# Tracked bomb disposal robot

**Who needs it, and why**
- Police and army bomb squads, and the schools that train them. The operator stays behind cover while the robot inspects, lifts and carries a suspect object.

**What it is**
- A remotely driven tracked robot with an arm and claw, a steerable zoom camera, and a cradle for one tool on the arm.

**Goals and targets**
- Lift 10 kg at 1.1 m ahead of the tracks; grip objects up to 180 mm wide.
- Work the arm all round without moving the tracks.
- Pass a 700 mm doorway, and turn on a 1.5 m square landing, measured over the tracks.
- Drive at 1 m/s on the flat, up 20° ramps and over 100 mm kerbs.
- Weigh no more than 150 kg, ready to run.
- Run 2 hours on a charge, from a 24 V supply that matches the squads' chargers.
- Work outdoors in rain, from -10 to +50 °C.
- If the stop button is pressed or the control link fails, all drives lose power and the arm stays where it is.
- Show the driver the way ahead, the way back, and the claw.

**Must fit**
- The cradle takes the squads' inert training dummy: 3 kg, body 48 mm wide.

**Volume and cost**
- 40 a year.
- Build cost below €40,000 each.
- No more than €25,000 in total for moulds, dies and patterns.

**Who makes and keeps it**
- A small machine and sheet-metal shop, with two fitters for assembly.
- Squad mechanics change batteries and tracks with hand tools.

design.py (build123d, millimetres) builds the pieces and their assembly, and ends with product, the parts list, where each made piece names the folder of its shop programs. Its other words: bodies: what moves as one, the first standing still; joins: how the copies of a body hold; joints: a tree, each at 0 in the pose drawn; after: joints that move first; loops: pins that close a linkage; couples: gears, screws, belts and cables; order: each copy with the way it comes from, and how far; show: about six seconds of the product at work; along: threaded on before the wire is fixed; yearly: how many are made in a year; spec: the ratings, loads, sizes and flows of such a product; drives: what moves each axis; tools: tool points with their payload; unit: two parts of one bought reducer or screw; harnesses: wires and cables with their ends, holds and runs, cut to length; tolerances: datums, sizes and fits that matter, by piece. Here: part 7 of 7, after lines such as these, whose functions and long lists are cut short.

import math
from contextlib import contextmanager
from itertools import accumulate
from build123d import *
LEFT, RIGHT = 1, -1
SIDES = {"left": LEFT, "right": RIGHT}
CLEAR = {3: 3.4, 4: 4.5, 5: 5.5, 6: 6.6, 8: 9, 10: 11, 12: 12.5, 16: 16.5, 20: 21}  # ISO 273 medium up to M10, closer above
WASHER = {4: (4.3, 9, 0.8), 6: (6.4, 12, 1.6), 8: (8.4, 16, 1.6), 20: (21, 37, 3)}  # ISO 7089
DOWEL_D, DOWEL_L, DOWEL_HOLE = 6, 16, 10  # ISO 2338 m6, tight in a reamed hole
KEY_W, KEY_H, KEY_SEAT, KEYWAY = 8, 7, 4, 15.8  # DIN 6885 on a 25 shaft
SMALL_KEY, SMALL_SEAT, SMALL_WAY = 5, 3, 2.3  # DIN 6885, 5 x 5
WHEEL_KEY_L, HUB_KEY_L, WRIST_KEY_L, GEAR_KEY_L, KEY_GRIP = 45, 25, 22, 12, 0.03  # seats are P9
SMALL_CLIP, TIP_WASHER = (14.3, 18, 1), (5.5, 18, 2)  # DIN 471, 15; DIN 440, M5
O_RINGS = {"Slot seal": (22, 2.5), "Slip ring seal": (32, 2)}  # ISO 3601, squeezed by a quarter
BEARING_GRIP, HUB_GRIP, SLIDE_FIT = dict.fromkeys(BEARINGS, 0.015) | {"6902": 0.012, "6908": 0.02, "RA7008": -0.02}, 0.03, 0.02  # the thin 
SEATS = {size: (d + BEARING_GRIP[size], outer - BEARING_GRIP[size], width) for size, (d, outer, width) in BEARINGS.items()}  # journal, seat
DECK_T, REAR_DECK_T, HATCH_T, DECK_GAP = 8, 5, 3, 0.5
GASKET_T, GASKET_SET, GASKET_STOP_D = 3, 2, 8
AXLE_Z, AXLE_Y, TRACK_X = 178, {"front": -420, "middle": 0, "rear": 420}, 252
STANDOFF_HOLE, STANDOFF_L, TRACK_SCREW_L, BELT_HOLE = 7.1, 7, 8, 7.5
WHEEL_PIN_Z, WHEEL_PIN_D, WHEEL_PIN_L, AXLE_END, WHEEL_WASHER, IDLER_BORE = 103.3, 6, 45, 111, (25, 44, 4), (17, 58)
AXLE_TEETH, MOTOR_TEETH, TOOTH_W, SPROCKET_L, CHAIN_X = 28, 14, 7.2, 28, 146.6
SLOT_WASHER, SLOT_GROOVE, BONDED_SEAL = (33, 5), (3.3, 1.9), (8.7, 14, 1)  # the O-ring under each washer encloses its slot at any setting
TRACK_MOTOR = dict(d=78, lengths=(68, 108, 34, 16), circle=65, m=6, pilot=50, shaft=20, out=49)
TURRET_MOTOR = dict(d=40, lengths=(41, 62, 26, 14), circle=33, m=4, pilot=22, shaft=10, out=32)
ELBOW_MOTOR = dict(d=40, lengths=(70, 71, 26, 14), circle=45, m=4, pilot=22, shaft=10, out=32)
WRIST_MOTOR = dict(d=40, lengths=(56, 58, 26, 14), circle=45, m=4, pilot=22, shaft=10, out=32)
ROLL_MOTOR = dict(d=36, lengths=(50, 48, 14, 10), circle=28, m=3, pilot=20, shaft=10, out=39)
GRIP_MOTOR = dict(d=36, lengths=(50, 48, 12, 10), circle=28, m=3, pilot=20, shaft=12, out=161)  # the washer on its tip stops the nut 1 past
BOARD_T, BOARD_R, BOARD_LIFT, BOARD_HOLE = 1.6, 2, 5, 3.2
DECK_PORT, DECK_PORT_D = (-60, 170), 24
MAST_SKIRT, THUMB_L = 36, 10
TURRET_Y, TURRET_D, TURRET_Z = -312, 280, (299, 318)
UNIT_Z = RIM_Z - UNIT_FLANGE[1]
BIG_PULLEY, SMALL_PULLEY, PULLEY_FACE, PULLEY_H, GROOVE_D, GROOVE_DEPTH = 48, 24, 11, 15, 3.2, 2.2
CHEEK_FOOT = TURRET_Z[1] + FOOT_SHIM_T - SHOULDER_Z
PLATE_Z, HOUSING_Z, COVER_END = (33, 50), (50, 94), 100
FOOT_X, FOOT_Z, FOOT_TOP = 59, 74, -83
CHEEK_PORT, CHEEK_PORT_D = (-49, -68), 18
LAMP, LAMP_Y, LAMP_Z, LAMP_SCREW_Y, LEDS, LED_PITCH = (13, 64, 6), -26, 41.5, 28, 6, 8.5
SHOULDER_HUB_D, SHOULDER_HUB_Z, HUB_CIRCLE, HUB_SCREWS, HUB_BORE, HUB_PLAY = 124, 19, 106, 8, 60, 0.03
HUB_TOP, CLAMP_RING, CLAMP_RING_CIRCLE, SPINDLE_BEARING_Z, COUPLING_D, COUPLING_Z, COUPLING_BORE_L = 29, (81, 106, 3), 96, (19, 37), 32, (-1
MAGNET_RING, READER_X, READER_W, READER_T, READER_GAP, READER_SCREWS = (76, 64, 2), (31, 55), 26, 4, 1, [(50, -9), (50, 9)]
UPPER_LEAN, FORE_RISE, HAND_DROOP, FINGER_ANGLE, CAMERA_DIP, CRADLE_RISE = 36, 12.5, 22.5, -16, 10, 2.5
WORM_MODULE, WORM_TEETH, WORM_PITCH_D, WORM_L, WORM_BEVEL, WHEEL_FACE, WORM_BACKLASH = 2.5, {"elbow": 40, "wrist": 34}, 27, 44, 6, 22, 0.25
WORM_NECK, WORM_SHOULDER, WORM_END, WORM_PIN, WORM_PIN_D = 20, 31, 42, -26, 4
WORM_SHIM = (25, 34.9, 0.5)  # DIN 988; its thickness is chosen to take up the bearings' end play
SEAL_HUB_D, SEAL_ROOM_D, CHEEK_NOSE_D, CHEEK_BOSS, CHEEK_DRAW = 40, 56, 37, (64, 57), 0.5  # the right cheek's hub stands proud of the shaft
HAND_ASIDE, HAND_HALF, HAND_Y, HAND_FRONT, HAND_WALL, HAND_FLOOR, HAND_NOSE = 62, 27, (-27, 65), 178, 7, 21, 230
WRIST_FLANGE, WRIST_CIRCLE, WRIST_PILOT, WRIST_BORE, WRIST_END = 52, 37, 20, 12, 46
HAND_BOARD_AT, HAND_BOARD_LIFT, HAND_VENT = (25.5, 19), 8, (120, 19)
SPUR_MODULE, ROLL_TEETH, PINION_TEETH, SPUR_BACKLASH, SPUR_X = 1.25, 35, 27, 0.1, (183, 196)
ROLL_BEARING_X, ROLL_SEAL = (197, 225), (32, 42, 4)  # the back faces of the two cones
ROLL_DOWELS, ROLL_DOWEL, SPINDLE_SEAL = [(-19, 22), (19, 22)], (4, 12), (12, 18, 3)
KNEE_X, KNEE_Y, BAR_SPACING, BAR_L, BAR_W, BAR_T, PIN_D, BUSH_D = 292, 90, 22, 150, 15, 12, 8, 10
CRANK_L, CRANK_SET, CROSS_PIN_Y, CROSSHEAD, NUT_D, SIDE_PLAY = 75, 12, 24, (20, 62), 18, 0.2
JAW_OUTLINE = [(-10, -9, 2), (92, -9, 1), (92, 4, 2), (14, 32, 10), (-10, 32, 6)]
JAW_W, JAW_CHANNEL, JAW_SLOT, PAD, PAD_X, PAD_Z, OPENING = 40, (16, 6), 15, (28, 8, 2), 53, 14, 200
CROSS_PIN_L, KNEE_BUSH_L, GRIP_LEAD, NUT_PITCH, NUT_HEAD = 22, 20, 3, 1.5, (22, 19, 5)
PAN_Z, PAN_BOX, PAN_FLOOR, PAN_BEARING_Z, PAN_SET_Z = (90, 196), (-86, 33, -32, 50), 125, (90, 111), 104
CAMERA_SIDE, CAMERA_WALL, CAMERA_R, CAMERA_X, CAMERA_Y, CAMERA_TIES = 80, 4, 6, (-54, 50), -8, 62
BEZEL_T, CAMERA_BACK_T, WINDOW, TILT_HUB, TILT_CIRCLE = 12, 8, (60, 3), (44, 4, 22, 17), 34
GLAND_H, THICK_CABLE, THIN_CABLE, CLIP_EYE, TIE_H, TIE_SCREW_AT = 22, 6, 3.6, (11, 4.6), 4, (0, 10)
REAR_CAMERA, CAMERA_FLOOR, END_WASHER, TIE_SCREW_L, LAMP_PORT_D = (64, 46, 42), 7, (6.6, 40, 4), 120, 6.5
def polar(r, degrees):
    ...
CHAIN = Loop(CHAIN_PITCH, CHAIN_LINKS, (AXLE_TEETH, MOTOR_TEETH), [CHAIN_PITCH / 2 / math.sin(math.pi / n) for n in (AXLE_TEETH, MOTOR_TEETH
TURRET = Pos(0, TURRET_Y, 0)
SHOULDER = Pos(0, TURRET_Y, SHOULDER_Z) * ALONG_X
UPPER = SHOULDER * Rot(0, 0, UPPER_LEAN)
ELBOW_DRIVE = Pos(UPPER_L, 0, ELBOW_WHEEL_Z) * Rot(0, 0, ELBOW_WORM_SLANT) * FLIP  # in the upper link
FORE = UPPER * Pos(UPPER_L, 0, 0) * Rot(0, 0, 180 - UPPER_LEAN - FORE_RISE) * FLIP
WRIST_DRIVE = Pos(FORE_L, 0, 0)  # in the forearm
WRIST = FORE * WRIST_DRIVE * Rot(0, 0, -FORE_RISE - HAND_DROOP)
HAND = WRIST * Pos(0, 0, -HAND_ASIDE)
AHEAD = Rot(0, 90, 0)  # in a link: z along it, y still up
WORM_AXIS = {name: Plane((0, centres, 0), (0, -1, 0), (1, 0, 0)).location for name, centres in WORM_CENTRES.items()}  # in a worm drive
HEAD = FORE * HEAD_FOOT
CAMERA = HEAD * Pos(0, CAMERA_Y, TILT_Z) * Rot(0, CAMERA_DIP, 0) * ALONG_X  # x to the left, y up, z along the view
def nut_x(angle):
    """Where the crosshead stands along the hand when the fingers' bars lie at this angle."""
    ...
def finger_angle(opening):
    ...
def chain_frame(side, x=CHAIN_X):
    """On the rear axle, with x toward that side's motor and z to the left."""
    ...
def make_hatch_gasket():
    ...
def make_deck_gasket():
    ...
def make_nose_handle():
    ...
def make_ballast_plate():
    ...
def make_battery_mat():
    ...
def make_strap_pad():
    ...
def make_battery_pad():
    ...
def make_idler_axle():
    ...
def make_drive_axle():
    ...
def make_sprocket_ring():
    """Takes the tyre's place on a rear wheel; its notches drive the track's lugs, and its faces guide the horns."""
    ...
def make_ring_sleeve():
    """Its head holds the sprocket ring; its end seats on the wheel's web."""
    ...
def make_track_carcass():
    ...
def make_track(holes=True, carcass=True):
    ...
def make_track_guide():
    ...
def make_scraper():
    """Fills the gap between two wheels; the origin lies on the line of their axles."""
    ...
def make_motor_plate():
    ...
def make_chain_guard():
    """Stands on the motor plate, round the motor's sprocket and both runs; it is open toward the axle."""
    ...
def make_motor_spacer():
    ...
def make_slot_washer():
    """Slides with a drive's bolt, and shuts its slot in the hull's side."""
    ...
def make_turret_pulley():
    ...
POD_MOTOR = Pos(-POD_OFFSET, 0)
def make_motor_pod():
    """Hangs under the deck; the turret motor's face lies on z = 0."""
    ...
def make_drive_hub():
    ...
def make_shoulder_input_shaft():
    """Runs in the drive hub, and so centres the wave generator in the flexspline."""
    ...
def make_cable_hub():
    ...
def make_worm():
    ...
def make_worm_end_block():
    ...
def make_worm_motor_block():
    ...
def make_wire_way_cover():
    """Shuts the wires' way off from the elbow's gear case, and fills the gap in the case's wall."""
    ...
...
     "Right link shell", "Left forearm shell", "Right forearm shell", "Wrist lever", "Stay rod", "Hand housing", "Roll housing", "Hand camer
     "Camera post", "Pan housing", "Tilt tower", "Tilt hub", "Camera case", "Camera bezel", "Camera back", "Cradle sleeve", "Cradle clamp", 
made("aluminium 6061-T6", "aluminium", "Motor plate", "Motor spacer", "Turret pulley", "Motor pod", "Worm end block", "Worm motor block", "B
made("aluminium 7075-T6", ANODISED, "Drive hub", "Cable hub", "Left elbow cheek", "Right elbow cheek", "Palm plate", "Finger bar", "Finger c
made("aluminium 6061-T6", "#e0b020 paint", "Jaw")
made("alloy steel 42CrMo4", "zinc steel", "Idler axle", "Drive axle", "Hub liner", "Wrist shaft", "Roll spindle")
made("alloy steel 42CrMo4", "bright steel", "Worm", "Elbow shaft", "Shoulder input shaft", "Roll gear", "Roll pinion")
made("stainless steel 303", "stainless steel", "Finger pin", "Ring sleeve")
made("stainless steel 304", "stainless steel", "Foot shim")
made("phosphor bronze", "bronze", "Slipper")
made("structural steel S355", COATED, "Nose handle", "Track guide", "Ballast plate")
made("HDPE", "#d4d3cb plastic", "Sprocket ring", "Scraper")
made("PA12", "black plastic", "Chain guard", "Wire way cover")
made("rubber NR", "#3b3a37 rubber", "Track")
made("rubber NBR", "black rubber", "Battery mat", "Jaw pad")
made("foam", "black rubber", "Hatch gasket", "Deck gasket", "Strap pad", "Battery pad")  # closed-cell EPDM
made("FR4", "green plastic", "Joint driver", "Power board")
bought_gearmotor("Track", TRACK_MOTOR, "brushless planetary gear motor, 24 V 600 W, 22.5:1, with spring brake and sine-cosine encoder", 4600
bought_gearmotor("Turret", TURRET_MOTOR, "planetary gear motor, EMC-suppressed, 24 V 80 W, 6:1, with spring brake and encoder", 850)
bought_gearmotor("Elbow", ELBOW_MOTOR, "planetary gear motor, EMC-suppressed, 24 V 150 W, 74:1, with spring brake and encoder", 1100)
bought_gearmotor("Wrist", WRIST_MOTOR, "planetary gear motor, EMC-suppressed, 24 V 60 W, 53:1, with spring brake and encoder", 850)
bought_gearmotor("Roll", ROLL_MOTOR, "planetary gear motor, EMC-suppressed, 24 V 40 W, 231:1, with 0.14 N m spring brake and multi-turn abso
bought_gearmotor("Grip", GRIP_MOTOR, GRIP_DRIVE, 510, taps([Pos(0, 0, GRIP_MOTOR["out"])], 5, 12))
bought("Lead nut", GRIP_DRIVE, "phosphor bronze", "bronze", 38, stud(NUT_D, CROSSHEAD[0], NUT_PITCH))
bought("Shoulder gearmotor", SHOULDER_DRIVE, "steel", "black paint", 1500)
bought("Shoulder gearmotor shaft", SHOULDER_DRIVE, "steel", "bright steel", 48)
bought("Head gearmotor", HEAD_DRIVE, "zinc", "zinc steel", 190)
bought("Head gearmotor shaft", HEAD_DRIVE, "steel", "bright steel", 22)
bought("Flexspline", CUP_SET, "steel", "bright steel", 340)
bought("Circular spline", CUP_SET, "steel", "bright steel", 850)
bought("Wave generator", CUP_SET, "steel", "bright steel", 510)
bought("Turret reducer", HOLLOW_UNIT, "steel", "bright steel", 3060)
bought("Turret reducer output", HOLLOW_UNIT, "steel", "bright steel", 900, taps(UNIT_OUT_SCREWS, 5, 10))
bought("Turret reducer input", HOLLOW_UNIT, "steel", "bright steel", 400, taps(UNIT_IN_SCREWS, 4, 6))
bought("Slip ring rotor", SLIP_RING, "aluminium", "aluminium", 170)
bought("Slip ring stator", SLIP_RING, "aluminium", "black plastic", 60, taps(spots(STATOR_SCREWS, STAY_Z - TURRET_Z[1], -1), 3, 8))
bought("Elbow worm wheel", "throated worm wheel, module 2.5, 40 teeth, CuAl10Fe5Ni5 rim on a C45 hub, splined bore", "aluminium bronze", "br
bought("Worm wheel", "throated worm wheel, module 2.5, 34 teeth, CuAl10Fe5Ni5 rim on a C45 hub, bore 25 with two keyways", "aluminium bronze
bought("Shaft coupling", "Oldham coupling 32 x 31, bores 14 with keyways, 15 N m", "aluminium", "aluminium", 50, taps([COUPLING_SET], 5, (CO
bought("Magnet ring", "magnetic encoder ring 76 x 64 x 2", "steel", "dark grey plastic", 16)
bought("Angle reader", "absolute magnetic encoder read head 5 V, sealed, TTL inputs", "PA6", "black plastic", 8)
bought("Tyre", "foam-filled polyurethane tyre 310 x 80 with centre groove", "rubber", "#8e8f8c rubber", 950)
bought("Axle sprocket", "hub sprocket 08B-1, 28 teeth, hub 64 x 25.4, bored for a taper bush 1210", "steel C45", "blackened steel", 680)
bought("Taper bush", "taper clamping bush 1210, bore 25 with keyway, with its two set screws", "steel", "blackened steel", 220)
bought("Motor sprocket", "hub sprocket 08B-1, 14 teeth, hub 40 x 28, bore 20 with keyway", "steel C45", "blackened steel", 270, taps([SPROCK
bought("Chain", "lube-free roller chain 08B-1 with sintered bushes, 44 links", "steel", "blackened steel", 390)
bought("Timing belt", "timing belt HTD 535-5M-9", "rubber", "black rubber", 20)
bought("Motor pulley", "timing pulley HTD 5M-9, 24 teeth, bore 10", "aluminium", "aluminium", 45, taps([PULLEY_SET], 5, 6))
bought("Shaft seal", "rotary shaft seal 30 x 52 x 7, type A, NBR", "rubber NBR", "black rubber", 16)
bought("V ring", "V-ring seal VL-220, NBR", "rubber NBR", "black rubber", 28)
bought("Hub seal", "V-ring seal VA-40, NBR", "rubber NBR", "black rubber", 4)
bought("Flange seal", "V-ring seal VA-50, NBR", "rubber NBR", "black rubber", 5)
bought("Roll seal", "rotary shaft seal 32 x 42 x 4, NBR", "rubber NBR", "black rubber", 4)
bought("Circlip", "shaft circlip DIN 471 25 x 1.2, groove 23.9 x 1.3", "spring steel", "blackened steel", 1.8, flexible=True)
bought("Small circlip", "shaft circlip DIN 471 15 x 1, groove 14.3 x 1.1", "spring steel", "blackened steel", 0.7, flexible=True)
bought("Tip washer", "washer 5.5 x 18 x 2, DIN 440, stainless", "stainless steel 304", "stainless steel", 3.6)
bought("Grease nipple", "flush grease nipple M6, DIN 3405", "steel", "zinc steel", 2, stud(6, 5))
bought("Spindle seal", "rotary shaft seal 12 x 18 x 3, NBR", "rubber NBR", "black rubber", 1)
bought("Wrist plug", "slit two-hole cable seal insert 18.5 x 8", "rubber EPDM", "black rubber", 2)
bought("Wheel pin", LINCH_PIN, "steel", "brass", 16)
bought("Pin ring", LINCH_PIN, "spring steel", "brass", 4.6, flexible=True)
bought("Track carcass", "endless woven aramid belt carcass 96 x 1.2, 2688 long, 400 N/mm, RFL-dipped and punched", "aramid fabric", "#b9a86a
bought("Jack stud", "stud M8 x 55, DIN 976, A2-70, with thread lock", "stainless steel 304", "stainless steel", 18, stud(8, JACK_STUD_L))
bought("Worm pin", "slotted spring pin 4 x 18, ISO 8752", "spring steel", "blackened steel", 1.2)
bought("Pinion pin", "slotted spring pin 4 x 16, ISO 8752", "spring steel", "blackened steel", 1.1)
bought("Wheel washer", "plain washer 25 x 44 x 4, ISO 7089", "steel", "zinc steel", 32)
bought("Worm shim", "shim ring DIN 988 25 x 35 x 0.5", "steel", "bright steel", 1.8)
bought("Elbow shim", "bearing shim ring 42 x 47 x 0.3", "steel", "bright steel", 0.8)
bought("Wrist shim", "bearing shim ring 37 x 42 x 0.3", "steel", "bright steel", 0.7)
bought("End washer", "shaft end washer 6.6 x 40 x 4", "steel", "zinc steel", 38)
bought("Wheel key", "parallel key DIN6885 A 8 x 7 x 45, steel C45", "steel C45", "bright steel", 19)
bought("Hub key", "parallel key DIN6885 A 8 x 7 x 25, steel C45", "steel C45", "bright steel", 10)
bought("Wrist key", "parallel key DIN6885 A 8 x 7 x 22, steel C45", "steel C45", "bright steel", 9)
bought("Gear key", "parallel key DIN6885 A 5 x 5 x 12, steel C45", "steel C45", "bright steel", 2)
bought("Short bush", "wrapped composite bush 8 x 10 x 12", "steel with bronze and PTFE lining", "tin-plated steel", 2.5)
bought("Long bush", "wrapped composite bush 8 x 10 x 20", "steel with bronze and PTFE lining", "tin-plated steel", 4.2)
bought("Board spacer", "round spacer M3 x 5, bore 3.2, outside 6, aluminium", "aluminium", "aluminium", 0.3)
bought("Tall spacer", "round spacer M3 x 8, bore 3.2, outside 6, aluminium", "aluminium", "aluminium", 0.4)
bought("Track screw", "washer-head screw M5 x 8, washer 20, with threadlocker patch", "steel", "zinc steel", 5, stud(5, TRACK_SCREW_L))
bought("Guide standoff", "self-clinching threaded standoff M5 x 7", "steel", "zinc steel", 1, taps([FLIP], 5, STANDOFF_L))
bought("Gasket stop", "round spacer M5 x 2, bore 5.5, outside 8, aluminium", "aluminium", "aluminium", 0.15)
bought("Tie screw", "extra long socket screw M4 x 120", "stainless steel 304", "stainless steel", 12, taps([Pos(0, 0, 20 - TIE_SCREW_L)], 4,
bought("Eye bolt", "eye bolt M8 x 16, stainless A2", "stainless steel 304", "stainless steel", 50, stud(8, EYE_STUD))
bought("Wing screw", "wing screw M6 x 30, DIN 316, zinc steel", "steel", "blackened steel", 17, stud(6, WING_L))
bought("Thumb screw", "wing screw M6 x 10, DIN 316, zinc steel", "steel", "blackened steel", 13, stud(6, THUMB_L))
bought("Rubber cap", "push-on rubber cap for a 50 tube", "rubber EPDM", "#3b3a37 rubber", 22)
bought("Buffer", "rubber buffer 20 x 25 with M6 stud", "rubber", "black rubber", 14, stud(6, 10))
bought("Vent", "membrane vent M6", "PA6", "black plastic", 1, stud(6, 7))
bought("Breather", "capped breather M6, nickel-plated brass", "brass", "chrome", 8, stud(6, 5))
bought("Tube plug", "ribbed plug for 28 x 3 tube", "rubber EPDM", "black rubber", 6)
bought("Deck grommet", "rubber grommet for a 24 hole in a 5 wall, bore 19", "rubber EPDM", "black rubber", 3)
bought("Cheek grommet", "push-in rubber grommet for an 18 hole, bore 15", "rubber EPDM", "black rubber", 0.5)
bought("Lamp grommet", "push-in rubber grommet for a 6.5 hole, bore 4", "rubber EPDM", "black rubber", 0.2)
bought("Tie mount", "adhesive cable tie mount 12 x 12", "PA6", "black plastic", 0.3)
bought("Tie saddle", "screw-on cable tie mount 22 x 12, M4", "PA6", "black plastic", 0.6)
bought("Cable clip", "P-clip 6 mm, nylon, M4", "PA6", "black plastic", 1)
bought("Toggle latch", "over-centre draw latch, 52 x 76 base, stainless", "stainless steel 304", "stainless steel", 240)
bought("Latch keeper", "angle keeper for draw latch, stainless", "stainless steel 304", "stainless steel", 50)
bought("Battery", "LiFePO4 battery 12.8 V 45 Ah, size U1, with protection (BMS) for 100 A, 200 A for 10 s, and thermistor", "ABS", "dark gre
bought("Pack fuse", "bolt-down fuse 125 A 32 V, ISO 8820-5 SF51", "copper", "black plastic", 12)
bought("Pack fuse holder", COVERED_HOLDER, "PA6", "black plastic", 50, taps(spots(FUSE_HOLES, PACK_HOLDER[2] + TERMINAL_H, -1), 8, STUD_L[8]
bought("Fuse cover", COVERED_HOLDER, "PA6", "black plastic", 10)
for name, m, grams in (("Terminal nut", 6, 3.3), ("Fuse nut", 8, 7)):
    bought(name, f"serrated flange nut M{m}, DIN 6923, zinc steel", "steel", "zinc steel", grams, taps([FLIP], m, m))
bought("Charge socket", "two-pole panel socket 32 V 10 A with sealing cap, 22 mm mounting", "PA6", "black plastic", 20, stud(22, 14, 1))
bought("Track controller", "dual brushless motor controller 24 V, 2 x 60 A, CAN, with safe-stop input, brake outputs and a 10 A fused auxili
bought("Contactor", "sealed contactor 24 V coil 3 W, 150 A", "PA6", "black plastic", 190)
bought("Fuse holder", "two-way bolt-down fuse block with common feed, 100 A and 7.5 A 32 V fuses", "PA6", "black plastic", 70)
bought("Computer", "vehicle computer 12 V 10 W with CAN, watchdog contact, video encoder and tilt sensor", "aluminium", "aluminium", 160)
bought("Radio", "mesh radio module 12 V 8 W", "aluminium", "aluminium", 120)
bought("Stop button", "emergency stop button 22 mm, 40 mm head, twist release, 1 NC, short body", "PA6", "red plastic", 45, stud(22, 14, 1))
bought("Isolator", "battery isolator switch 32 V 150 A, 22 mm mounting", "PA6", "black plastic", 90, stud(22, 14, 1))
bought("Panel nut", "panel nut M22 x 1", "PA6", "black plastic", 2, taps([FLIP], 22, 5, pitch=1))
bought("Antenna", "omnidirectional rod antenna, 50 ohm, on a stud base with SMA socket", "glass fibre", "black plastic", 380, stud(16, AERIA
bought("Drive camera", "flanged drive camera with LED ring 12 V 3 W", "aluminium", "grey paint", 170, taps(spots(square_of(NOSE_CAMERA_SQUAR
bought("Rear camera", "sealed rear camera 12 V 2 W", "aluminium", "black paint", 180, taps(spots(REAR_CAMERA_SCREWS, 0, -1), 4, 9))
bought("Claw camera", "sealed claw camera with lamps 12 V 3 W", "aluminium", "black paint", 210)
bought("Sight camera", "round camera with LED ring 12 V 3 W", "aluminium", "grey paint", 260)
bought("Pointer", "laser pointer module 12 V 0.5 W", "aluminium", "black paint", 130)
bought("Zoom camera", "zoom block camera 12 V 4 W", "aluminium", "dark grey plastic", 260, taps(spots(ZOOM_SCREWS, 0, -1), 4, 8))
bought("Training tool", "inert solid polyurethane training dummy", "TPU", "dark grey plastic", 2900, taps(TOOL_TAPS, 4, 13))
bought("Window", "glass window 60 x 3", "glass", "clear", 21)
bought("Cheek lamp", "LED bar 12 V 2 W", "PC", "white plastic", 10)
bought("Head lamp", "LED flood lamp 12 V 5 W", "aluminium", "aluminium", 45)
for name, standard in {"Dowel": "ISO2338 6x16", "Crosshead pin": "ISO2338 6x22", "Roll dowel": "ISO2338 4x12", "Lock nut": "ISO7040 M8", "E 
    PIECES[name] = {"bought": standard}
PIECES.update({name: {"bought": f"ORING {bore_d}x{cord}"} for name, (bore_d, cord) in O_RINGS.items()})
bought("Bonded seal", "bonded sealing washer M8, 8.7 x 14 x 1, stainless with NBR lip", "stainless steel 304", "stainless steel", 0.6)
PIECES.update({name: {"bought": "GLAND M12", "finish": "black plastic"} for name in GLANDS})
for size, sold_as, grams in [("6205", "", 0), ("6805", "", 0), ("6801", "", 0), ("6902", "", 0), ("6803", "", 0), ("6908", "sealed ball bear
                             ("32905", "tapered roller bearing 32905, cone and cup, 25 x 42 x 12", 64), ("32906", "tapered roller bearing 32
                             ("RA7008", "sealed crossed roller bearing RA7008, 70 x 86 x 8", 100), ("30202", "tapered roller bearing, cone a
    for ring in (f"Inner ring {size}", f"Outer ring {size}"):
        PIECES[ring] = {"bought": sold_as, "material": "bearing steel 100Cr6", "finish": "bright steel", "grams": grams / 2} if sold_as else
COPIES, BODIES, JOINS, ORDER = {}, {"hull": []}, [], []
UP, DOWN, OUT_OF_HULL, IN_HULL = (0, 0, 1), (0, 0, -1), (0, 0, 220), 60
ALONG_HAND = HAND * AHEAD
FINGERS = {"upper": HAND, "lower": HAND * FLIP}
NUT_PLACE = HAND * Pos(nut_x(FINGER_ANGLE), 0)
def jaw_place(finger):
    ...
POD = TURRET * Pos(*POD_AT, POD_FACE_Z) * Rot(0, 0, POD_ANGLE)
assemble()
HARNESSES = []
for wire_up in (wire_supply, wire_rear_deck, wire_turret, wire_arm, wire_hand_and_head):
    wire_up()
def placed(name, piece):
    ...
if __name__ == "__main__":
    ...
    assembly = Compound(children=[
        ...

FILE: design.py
        *placed("Cradle end", make_cradle_end()),  # Cradle end
        *placed("Sight bracket", make_sight_bracket()),  # Sight bracket
        *placed("Motor plate", make_motor_plate()),  # Motor plate
        *placed("Motor spacer", make_motor_spacer()),  # Motor spacer
        *placed("Slot washer", make_slot_washer()),  # Slot washer
        *placed("Turret pulley", make_turret_pulley()),  # Turret pulley
        *placed("Motor pod", make_motor_pod()),  # Motor pod
        *placed("Worm end block", make_worm_end_block()),  # Worm end block
        *placed("Worm motor block", make_worm_motor_block()),  # Worm motor block
        *placed("Bearing bridge", make_bearing_bridge()),  # Bearing bridge
        *placed("Motor saddle", make_motor_saddle()),  # Motor saddle
        *placed("Drive hub", make_drive_hub()),  # Drive hub
        *placed("Cable hub", make_cable_hub()),  # Cable hub
        *placed("Left elbow cheek", make_left_elbow_cheek()),  # Left elbow cheek
        *placed("Right elbow cheek", make_right_elbow_cheek()),  # Right elbow cheek
        *placed("Palm plate", make_palm_plate()),  # Palm plate
        *placed("Finger bar", make_finger_bar()),  # Finger bar
        *placed("Finger crank", make_finger_crank()),  # Finger crank
        *placed("Crosshead", make_crosshead()),  # Crosshead
        *placed("Slipper", make_slipper()),  # Slipper
        *placed("Jaw", make_jaw()),  # Jaw
        *placed("Idler axle", make_idler_axle()),  # Idler axle
        *placed("Drive axle", make_drive_axle()),  # Drive axle
        *placed("Wrist shaft", make_wrist_shaft()),  # Wrist shaft
        *placed("Roll spindle", make_roll_spindle()),  # Roll spindle
        *placed("Worm", make_worm()),  # Worm
        *placed("Elbow shaft", make_elbow_shaft()),  # Elbow shaft
        *placed("Shoulder input shaft", make_shoulder_input_shaft()),  # Shoulder input shaft
        *placed("Roll gear", make_roll_gear()),  # Roll gear
        *placed("Roll pinion", make_roll_pinion()),  # Roll pinion
        *placed("Finger pin", make_finger_pin()),  # Finger pin
        *placed("Nose handle", make_nose_handle()),  # Nose handle
        *placed("Track guide", make_track_guide()),  # Track guide
        *placed("Ballast plate", make_ballast_plate()),  # Ballast plate
        *placed("Worm wheel", make_worm_wheel()),  # Worm wheel
        *placed("Elbow worm wheel", make_elbow_worm_wheel()),  # Elbow worm wheel
        *placed("Sprocket ring", make_sprocket_ring()),  # Sprocket ring
        *placed("Scraper", make_scraper()),  # Scraper
        *placed("Track", make_track()),  # Track
        *placed("Track carcass", make_track_carcass()),  # Track carcass
        *placed("Chain guard", make_chain_guard()),  # Chain guard
        *placed("Wire way cover", make_wire_way_cover()),  # Wire way cover
        *placed("Battery mat", make_battery_mat()),  # Battery mat
        *placed("Jaw pad", make_jaw_pad()),  # Jaw pad
        *placed("Hatch gasket", make_hatch_gasket()),  # Hatch gasket
        *placed("Deck gasket", make_deck_gasket()),  # Deck gasket
        *placed("Strap pad", make_strap_pad()),  # Strap pad
        *placed("Battery pad", make_battery_pad()),  # Battery pad
        *placed("Joint driver", make_joint_driver()),  # Joint driver
        *placed("Power board", make_power_board()),  # Power board
        *placed("Track gearmotor", make_gearmotor(TRACK_MOTOR)),  # Track gearmotor
        *placed("Track gearmotor shaft", make_gearmotor_shaft(TRACK_MOTOR, "key")),  # Track gearmotor shaft
        *placed("Turret gearmotor", make_gearmotor(TURRET_MOTOR)),  # Turret gearmotor
        *placed("Turret gearmotor shaft", make_gearmotor_shaft(TURRET_MOTOR, "flat")),  # Turret gearmotor shaft
        *placed("Elbow gearmotor", make_gearmotor(ELBOW_MOTOR)),  # Elbow gearmotor
        *placed("Elbow gearmotor shaft", make_gearmotor_shaft(ELBOW_MOTOR, "worm")),  # Elbow gearmotor shaft
        *placed("Wrist gearmotor", make_gearmotor(WRIST_MOTOR)),  # Wrist gearmotor
        *placed("Wrist gearmotor shaft", make_gearmotor_shaft(WRIST_MOTOR, "worm")),  # Wrist gearmotor shaft
        *placed("Roll gearmotor", make_gearmotor(ROLL_MOTOR)),  # Roll gearmotor
        *placed("Roll gearmotor shaft", make_gearmotor_shaft(ROLL_MOTOR, "pinion")),  # Roll gearmotor shaft
        *placed("Grip gearmotor", make_gearmotor(GRIP_MOTOR)),  # Grip gearmotor
        *placed("Grip gearmotor shaft", make_gearmotor_shaft(GRIP_MOTOR, "thread")),  # Grip gearmotor shaft
        *placed("Lead nut", make_lead_nut()),  # Lead nut
        *placed("Shoulder gearmotor", make_shoulder_motor()),  # Shoulder gearmotor
        *placed("Shoulder gearmotor shaft", make_shoulder_motor_shaft()),  # Shoulder gearmotor shaft
        *placed("Head gearmotor", make_head_motor()),  # Head gearmotor
        *placed("Head gearmotor shaft", make_head_motor_shaft()),  # Head gearmotor shaft
        *placed("Flexspline", make_flexspline()),  # Flexspline
        *placed("Circular spline", make_circular_spline()),  # Circular spline
        *placed("Wave generator", make_wave_generator()),  # Wave generator
        *placed("Turret reducer", make_turret_reducer()),  # Turret reducer
        *placed("Turret reducer output", make_turret_reducer_output()),  # Turret reducer output
        *placed("Turret reducer input", make_turret_reducer_input()),  # Turret reducer input
        *placed("Slip ring rotor", make_slip_ring_rotor()),  # Slip ring rotor
        *placed("Slip ring stator", make_slip_ring_stator()),  # Slip ring stator
        *placed("Magnet ring", make_ring(MAGNET_RING[1], MAGNET_RING[0], MAGNET_RING[2])),  # Magnet ring
        *placed("Angle reader", make_angle_reader()),  # Angle reader
        *placed("Tyre", make_tyre()),  # Tyre
        *placed("Axle sprocket", make_axle_sprocket()),  # Axle sprocket
        *placed("Taper bush", make_taper_bush()),  # Taper bush
        *placed("Motor sprocket", make_motor_sprocket()),  # Motor sprocket
        *placed("Chain", make_chain()),  # Chain
        *placed("Timing belt", make_timing_belt()),  # Timing belt
        *placed("Motor pulley", make_motor_pulley()),  # Motor pulley
        *placed("Shaft seal", make_shaft_seal()),  # Shaft seal
        *placed("V ring", make_v_ring()),  # V ring
        *placed("Hub seal", make_face_seal(SEAL_HUB_D)),  # Hub seal
        *placed("Flange seal", make_face_seal(WRIST_FLANGE)),  # Flange seal
        *placed("Roll seal", make_ring(ROLL_SEAL[0] - 0.2, ROLL_SEAL[1] + 0.1, ROLL_SEAL[2])),  # Roll seal
        *placed("Slot seal", make_o_ring(*O_RINGS["Slot seal"])),  # Slot seal
        *placed("Slip ring seal", make_o_ring(*O_RINGS["Slip ring seal"])),  # Slip ring seal
        *placed("Bonded seal", make_ring(*BONDED_SEAL)),  # Bonded seal
        *placed("Circlip", make_circlip()),  # Circlip
        *placed("Small circlip", make_small_circlip()),  # Small circlip
        *placed("Tip washer", make_ring(*TIP_WASHER)),  # Tip washer
        *placed("Grease nipple", make_grease_nipple()),  # Grease nipple
        *placed("Shaft coupling", make_shaft_coupling()),  # Shaft coupling
        *placed("Spindle seal", make_ring(SPINDLE_SEAL[0] - 0.2, SPINDLE_SEAL[1] + 0.1, SPINDLE_SEAL[2])),  # Spindle seal
        *placed("Wrist plug", make_wrist_plug()),  # Wrist plug
        *placed("Wheel pin", make_wheel_pin()),  # Wheel pin
        *placed("Pin ring", make_pin_ring()),  # Pin ring
        *placed("Jack stud", make_jack_stud()),  # Jack stud
        *placed("Ring sleeve", make_ring_sleeve()),  # Ring sleeve
        *placed("Worm pin", make_spring_pin(WORM_PIN_D, WORM_NECK - 2)),  # Worm pin
        *placed("Pinion pin", make_spring_pin(WORM_PIN_D, PINION_HUB_D - 1)),  # Pinion pin
        *placed("Wheel washer", make_ring(*WHEEL_WASHER)),  # Wheel washer
        *placed("Worm shim", make_ring(*WORM_SHIM)),  # Worm shim
        *placed("Elbow shim", make_cup_shim("32906")),  # Elbow shim
        *placed("Wrist shim", make_cup_shim("32905")),  # Wrist shim
        *placed("End washer", make_ring(*END_WASHER)),  # End washer
        *placed("Wheel key", make_key(KEY_W, KEY_H, WHEEL_KEY_L)),  # Wheel key
        *placed("Hub key", make_key(KEY_W, KEY_H, HUB_KEY_L)),  # Hub key
        *placed("Wrist key", make_key(KEY_W, KEY_H, WRIST_KEY_L)),  # Wrist key
        *placed("Gear key", make_key(SMALL_KEY, SMALL_KEY, GEAR_KEY_L)),  # Gear key
        *placed("Short bush", make_ring(PIN_D + 0.02, BUSH_D + HUB_GRIP, BAR_T)),  # Short bush
        *placed("Long bush", make_ring(PIN_D + 0.02, BUSH_D + HUB_GRIP, KNEE_BUSH_L)),  # Long bush
        *placed("Board spacer", make_ring(BOARD_HOLE, 6, BOARD_LIFT)),  # Board spacer
        *placed("Tall spacer", make_ring(BOARD_HOLE, 6, HAND_BOARD_LIFT)),  # Tall spacer
        *placed("Track screw", make_track_screw()),  # Track screw
        *placed("Guide standoff", make_ring(5, STANDOFF_HOLE + 0.05, STANDOFF_L)),  # Guide standoff
        *placed("Gasket stop", make_ring(CLEAR[5], GASKET_STOP_D, GASKET_SET)),  # Gasket stop
        *placed("Tie screw", make_cap_screw(4, TIE_SCREW_L)),  # Tie screw
        *placed("Eye bolt", make_eye_bolt()),  # Eye bolt
        *placed("Wing screw", make_wing_screw()),  # Wing screw
        *placed("Thumb screw", make_wing_screw(THUMB_L)),  # Thumb screw
        *placed("Rubber cap", make_rubber_cap()),  # Rubber cap
        *placed("Buffer", make_buffer()),  # Buffer
        *placed("Vent", make_vent()),  # Vent
        *placed("Breather", make_breather()),  # Breather
        *placed("Tube plug", make_tube_plug()),  # Tube plug

        *placed("Deck grommet", make_grommet(DECK_PORT_D, REAR_DECK_T, 19, (-1.5, REAR_DECK_T))),  # Deck grommet
        *placed("Cheek grommet", make_grommet(CHEEK_PORT_D, 5, 15)),  # Cheek grommet
        *placed("Lamp grommet", make_grommet(LAMP_PORT_D, CAMERA_WALL, 4, (CAMERA_WALL,))),  # Lamp grommet
        *placed("Tie mount", make_tie_mount()),  # Tie mount
        *placed("Tie saddle", make_tie_saddle()),  # Tie saddle
        *placed("Cable clip", make_cable_clip()),  # Cable clip
        *placed("Toggle latch", make_toggle_latch()),  # Toggle latch
        *placed("Latch keeper", make_latch_keeper()),  # Latch keeper
        *placed("Battery", make_battery()),  # Battery
        *placed("Pack fuse", make_pack_fuse()),  # Pack fuse
        *placed("Pack fuse holder", make_pack_fuse_holder()),  # Pack fuse holder
        *placed("Fuse cover", make_fuse_cover()),  # Fuse cover
        *placed("Charge socket", make_charge_socket()),  # Charge socket
        *placed("Track controller", make_track_controller()),  # Track controller
        *placed("Contactor", make_contactor()),  # Contactor
        *placed("Fuse holder", make_fuse_holder()),  # Fuse holder
        *placed("Computer", make_computer()),  # Computer
        *placed("Radio", make_radio()),  # Radio
        *placed("Stop button", make_stop_button()),  # Stop button
        *placed("Isolator", make_isolator()),  # Isolator
        *placed("Panel nut", make_panel_nut()),  # Panel nut
        *placed("Antenna", make_antenna()),  # Antenna
        *placed("Drive camera", make_drive_camera()),  # Drive camera
        *placed("Rear camera", make_rear_camera()),  # Rear camera
        *placed("Claw camera", make_claw_camera()),  # Claw camera
        *placed("Sight camera", make_sight_camera()),  # Sight camera
        *placed("Pointer", make_pointer()),  # Pointer
        *placed("Zoom camera", make_zoom_camera()),  # Zoom camera
        *placed("Training tool", make_training_tool()),  # Training tool
        *placed("Window", make_ring(0, *WINDOW)),  # Window
        *placed("Cheek lamp", make_cheek_lamp()),  # Cheek lamp
        *placed("Head lamp", make_head_lamp()),  # Head lamp
        *placed("Dowel", make_dowel(DOWEL_D, DOWEL_L)),  # Dowel
        *placed("Crosshead pin", make_dowel(DOWEL_D, CROSS_PIN_L)),  # Crosshead pin
        *placed("Roll dowel", make_dowel(*ROLL_DOWEL)),  # Roll dowel
        *placed("Terminal nut", make_flange_nut(6)),  # Terminal nut
        *placed("Fuse nut", make_flange_nut(8)),  # Fuse nut
        *placed("Lock nut", make_lock_nut()),  # Lock nut
        *placed("E clip", make_e_clip()),  # E clip
        *placed("Thick cable gland", make_gland(THICK_CABLE)),  # Thick cable gland
        *placed("Thin cable gland", make_gland(THIN_CABLE)),  # Thin cable gland
        *placed("Inner ring 6205", make_inner_ring("6205")),  # Inner ring 6205
        *placed("Outer ring 6205", make_outer_ring("6205")),  # Outer ring 6205
        *placed("Inner ring 6805", make_inner_ring("6805")),  # Inner ring 6805
        *placed("Outer ring 6805", make_outer_ring("6805")),  # Outer ring 6805
        *placed("Inner ring 6801", make_inner_ring("6801")),  # Inner ring 6801
        *placed("Outer ring 6801", make_outer_ring("6801")),  # Outer ring 6801
        *placed("Inner ring 32905", make_inner_ring("32905")),  # Inner ring 32905
        *placed("Outer ring 32905", make_outer_ring("32905")),  # Outer ring 32905
        *placed("Inner ring 32906", make_inner_ring("32906")),  # Inner ring 32906
        *placed("Outer ring 32906", make_outer_ring("32906")),  # Outer ring 32906
        *placed("Inner ring 6902", make_inner_ring("6902")),  # Inner ring 6902
        *placed("Outer ring 6902", make_outer_ring("6902")),  # Outer ring 6902
        *placed("Inner ring 6803", make_inner_ring("6803")),  # Inner ring 6803
        *placed("Outer ring 6803", make_outer_ring("6803")),  # Outer ring 6803
        *placed("Inner ring 6908", make_inner_ring("6908")),  # Inner ring 6908
        *placed("Outer ring 6908", make_outer_ring("6908")),  # Outer ring 6908
        *placed("Inner ring RA7008", make_inner_ring("RA7008")),  # Inner ring RA7008
        *placed("Outer ring RA7008", make_outer_ring("RA7008")),  # Outer ring RA7008
        *placed("Inner ring 30202", make_inner_ring("30202")),  # Inner ring 30202
        *placed("Outer ring 30202", make_outer_ring("30202")),  # Outer ring 30202
        *placed("Bolt M8x70", make_bolt(8, 70)),  # Bolt M8x70
        *placed("Bolt M20x100", make_bolt(20, 100)),  # Bolt M20x100
        *placed("Button screw M3x5", make_button_screw(3, 5)),  # Button screw M3x5
        *placed("Button screw M3x8", make_button_screw(3, 8)),  # Button screw M3x8
        *placed("Button screw M3x10", make_button_screw(3, 10)),  # Button screw M3x10
        *placed("Button screw M4x6", make_button_screw(4, 6)),  # Button screw M4x6
        *placed("Button screw M4x8", make_button_screw(4, 8)),  # Button screw M4x8
        *placed("Button screw M4x10", make_button_screw(4, 10)),  # Button screw M4x10
        *placed("Button screw M4x12", make_button_screw(4, 12)),  # Button screw M4x12
        *placed("Button screw M4x16", make_button_screw(4, 16)),  # Button screw M4x16
        *placed("Button screw M5x12", make_button_screw(5, 12)),  # Button screw M5x12
        *placed("Button screw M5x16", make_button_screw(5, 16)),  # Button screw M5x16
        *placed("Button screw M6x16", make_button_screw(6, 16)),  # Button screw M6x16
        *placed("Button screw M8x20", make_button_screw(8, 20)),  # Button screw M8x20
        *placed("Cap screw M3x6", make_cap_screw(3, 6)),  # Cap screw M3x6
        *placed("Cap screw M3x8", make_cap_screw(3, 8)),  # Cap screw M3x8
        *placed("Cap screw M3x10", make_cap_screw(3, 10)),  # Cap screw M3x10
        *placed("Cap screw M3x12", make_cap_screw(3, 12)),  # Cap screw M3x12
        *placed("Cap screw M3x14", make_cap_screw(3, 14)),  # Cap screw M3x14
        *placed("Cap screw M3x16", make_cap_screw(3, 16)),  # Cap screw M3x16
        *placed("Cap screw M4x8", make_cap_screw(4, 8)),  # Cap screw M4x8
        *placed("Cap screw M4x10", make_cap_screw(4, 10)),  # Cap screw M4x10
        *placed("Cap screw M4x12", make_cap_screw(4, 12)),  # Cap screw M4x12
        *placed("Cap screw M4x16", make_cap_screw(4, 16)),  # Cap screw M4x16
        *placed("Cap screw M4x20", make_cap_screw(4, 20)),  # Cap screw M4x20
        *placed("Cap screw M4x25", make_cap_screw(4, 25)),  # Cap screw M4x25
        *placed("Cap screw M4x30", make_cap_screw(4, 30)),  # Cap screw M4x30
        *placed("Cap screw M4x40", make_cap_screw(4, 40)),  # Cap screw M4x40
        *placed("Cap screw M4x50", make_cap_screw(4, 50)),  # Cap screw M4x50
        *placed("Cap screw M5x14", make_cap_screw(5, 14)),  # Cap screw M5x14
        *placed("Cap screw M5x16", make_cap_screw(5, 16)),  # Cap screw M5x16
        *placed("Cap screw M5x20", make_cap_screw(5, 20)),  # Cap screw M5x20
        *placed("Cap screw M5x30", make_cap_screw(5, 30)),  # Cap screw M5x30
        *placed("Cap screw M6x16", make_cap_screw(6, 16)),  # Cap screw M6x16
        *placed("Cap screw M6x20", make_cap_screw(6, 20)),  # Cap screw M6x20
        *placed("Cap screw M6x30", make_cap_screw(6, 30)),  # Cap screw M6x30
        *placed("Cap screw M6x35", make_cap_screw(6, 35)),  # Cap screw M6x35
        *placed("Cap screw M6x60", make_cap_screw(6, 60)),  # Cap screw M6x60
        *placed("Cap screw M8x16", make_cap_screw(8, 16)),  # Cap screw M8x16
        *placed("Cap screw M8x20", make_cap_screw(8, 20)),  # Cap screw M8x20
        *placed("Cap screw M8x25", make_cap_screw(8, 25)),  # Cap screw M8x25
        *placed("Cap screw M8x35", make_cap_screw(8, 35)),  # Cap screw M8x35
        *placed("Cap screw M10x25", make_cap_screw(10, 25)),  # Cap screw M10x25
        *placed("Countersunk screw M3x10", make_countersunk_screw(3, 10)),  # Countersunk screw M3x10
        *placed("Countersunk screw M6x20", make_countersunk_screw(6, 20)),  # Countersunk screw M6x20
        *placed("Set screw M5x6", make_set_screw(5, 6)),  # Set screw M5x6
        *placed("Set screw M6x8", make_set_screw(6, 8)),  # Set screw M6x8
        *placed("Set screw M6x10", make_set_screw(6, 10)),  # Set screw M6x10
        *placed("Set screw M8x10", make_set_screw(8, 10)),  # Set screw M8x10
        *placed("Washer M4", make_ring(*WASHER[4])),  # Washer M4
        *placed("Washer M6", make_ring(*WASHER[6])),  # Washer M6
        *placed("Washer M8", make_ring(*WASHER[8])),  # Washer M8
        *placed("Washer M20", make_ring(*WASHER[20])),  # Washer M20
    ])


def joint(name, on, moves, place, way=UP, span=None, kind="hinge"):
    return {"name": name, "type": kind, "on": on, "moves": moves, "at": point(place), "axis": heading(place, way), **({"range": list(span)} if span else {})}


def drive(name, motor, n, rated, peak, speed, **words):
    return {"joint": name, "by": [f"{motor} gearmotor-{n}", f"{motor} gearmotor shaft-{n}"], "rated": rated, "peak": peak, "speed": speed, **words}


GRIP_RANGE = [round(nut_x(finger_angle(gap)) - nut_x(FINGER_ANGLE), 2) for gap in (0.1, OPENING)]
WRIST_BEND = FORE_RISE + HAND_DROOP

# The hubs' pilots set the shoulder's bearings in line, and each cheek plate's bore is held to its foot
TOLERANCES = {name: {"features": [{"at": [0, 0, side * (SHOULDER_HUB_Z + HUB_TOP) / 2], "d": d, "size": size}]} for name, side, d, size in (
    ("Left link shell", LEFT, SHOULDER_HUB_D, "H7"), ("Right link shell", RIGHT, SHOULDER_HUB_D, "H7"), ("Drive hub", 1, SHOULDER_HUB_D - HUB_PLAY, "h6"), ("Cable hub", 1, SHOULDER_HUB_D - HUB_PLAY, "h6"))}
for word, side in SIDES.items():
    TOLERANCES[f"{word.title()} cheek plate"] = {"datums": [[0, FOOT_TOP, side * PLATE_Z[0]], [0, CHEEK_FOOT, side * LAMP_Z]],
                                                 "features": [{"at": [0, 0, side * (PLATE_Z[0] + 4)], "d": SEATS["RA7008"][1], "size": "H7", "position": 0.05}]}

product = {
    "name": "Tracked bomb disposal robot",
    "yearly": 40,
    "pieces": PIECES,
    "bodies": BODIES,
    "joins": JOINS,
    "joints": [  # each range is the joint's own; the computer narrows it where the claw would meet hull or arm
        *[joint(f"{word} track" if end == "rear" else f"{word} {end} wheel", "hull", f"{word} {end} wheel", Pos(side * TRACK_X, y, AXLE_Z), (1, 0, 0)) for word, side in SIDES.items() for end, y in AXLE_Y.items()],
        *[joint(f"{word} motor", "hull", f"{word} motor shaft", chain_frame(side) * Pos(CHAIN.centres, 0)) for word, side in SIDES.items()],
        joint("turret", "hull", "turret", TURRET * Pos(0, 0, TURRET_Z[0]), span=(-180, 180)),
        joint("turret input", "hull", "turret wave generator", TURRET * Pos(0, 0, UNIT_Z)),
        joint("turret motor", "hull", "turret motor shaft", POD * POD_MOTOR),
        joint("shoulder", "turret", "upper link", SHOULDER, span=(-25, 155)),
        joint("shoulder input", "turret", "shoulder wave generator", SHOULDER),
        joint("elbow", "upper link", "forearm", FORE, span=(-25, 215)) | {"after": {"shoulder": 90 - UPPER_LEAN, "wrist": 60}},  # its whole swing clears the hull with link and hand raised
        joint("elbow worm", "upper link", "elbow worm", UPPER * ELBOW_DRIVE * WORM_AXIS["elbow"]),
        joint("wrist", "forearm", "hand", WRIST, span=(WRIST_BEND - 120, WRIST_BEND + 120)),
        joint("wrist worm", "forearm", "wrist worm", FORE * WRIST_DRIVE * WORM_AXIS["wrist"]),
        joint("roll", "hand", "claw", ALONG_HAND * Pos(0, 0, HAND_NOSE)),
        joint("roll pinion", "hand", "roll pinion", ALONG_HAND * Pos(*HAND_MOTORS["roll"], HAND_FRONT)),
        joint("grip", "claw", "crosshead", NUT_PLACE * AHEAD, span=GRIP_RANGE, kind="slide"),
        joint("lead screw", "claw", "lead screw", ALONG_HAND * Pos(0, 0, HAND_FRONT)),
        *[joint(f"{word} {kind}", "claw", f"{word} {kind}", finger * Pos(*knee)) for word, finger in FINGERS.items() for kind, knee in zip(("crank", "bar"), KNEE_PINS)],
        *[joint(f"{word} jaw", f"{word} crank", f"{word} jaw", jaw_place(finger)) for word, finger in FINGERS.items()],
        joint("pan", "forearm", "pan head", HEAD * Pos(0, 0, PAN_Z[0]), span=(-180, 180)),
        joint("tilt", "pan head", "camera", CAMERA * CAMERA_FLANK, span=(-90 - CAMERA_DIP, 90 - CAMERA_DIP)),
    ],
    "loops": [
        *[{"between": [f"{word} jaw", f"{word} bar"], "at": point(jaw_place(finger) * Pos(*JAW_PINS[1])), "axis": heading(finger)} for word, finger in FINGERS.items()],
        *[{"between": [f"{word} crank", "crosshead"], "type": "slot", "at": point(finger * Pos(nut_x(FINGER_ANGLE), CROSS_PIN_Y)), "axis": heading(finger),
           "along": heading(finger, (*polar(1, 90 + FINGER_ANGLE + CRANK_SET), 0))} for word, finger in FINGERS.items()],
    ],
    "couples": [
        *[{"follows": f"{word} motor", "drive": f"{word} track", "ratio": AXLE_TEETH / MOTOR_TEETH, "between": [f"Motor sprocket-{n}", f"Axle sprocket-{n}"], "belt": f"Chain-{n}"} for n, word in enumerate(SIDES, 1)],
        *[{"follows": f"{word} {end} wheel", "drive": f"{word} track", "between": [f"Tyre-{2 * n - k}", f"Sprocket ring-{n}"], "belt": f"Track-{n}"}
          for n, word in enumerate(SIDES, 1) for k, end in enumerate(("middle", "front"))],
        {"follows": "turret input", "drive": "turret", "ratio": -100, "between": ["Turret reducer input-1", "Turret reducer output-1"], "unit": True},
        {"follows": "turret motor", "drive": "turret input", "ratio": BIG_PULLEY / SMALL_PULLEY, "between": ["Motor pulley-1", "Turret pulley-1"], "belt": "Timing belt-1"},
        {"follows": "shoulder input", "drive": "shoulder", "ratio": -160, "between": ["Wave generator-1", "Flexspline-1"], "unit": True},
        *[{"follows": f"{name} worm", "drive": name, "ratio": WORM_TEETH[name], "between": pair}
          for name, pair in (("elbow", ["Worm-1", "Elbow worm wheel-1"]), ("wrist", ["Worm-2", "Worm wheel-1"]))],
        {"follows": "roll pinion", "drive": "roll", "ratio": -ROLL_TEETH / PINION_TEETH, "between": ["Roll pinion-1", "Roll gear-1"]},
        {"follows": "lead screw", "drive": "grip", "ratio": -360 / GRIP_LEAD, "between": ["Grip gearmotor shaft-1", "Lead nut-1"], "unit": True},
    ],
    "drives": [
        *[drive(f"{word} track", "Track", n, 70, 140, 400, brake=True) for n, word in enumerate(SIDES, 1)],
        drive("turret", "Turret", 1, 150, 300, 15, brake=True),
        drive("shoulder", "Shoulder", 1, 400, 650, 10, brake=True),
        drive("elbow", "Elbow", 1, 200, 300, 12, brake=True),
        drive("wrist", "Wrist", 1, 70, 110, 20, brake=True),
        drive("roll", "Roll", 1, 15, 25, 60, brake=True),
        drive("grip", "Grip", 1, 1400, 2000, 6, brake=True, **{"with": "roll"}),
        drive("pan", "Head", 1, 3, 4, 45),
        drive("tilt", "Head", 2, 3, 4, 45),
    ],
    "tools": [{"on": "Jaw-1", "at": point(jaw_place(HAND) * Pos(PAD_X, JAW_OUTLINE[0][1])), "payload_kg": 10}],
    "tolerances": TOLERANCES,
    "harnesses": HARNESSES,
    "order": ORDER,
    "show": [
        {"move": {"pan": 50, "tilt": 20, "left track": 180, "right track": 180}, "seconds": 1},
        {"move": {"shoulder": 85, "elbow": 26, "wrist": 27, "roll": 90, "grip": GRIP_RANGE[1], "pan": 0, "tilt": 10}, "seconds": 1.5},
        {"move": {"grip": GRIP_RANGE[0] / 2}, "seconds": 0.7},
        {"move": {"shoulder": 50, "elbow": 60, "wrist": 10, "turret": 60}, "seconds": 1.5},
        {"move": {"shoulder": 0, "elbow": 0, "wrist": 0, "roll": 0, "turret": 0, "tilt": 0, "grip": 0}, "seconds": 1.5},
    ],
    "spec": {"grams": 147000, "volts": 24, "run_hours": 2, "use": "outdoor", "celsius": [-10, 50]},
}
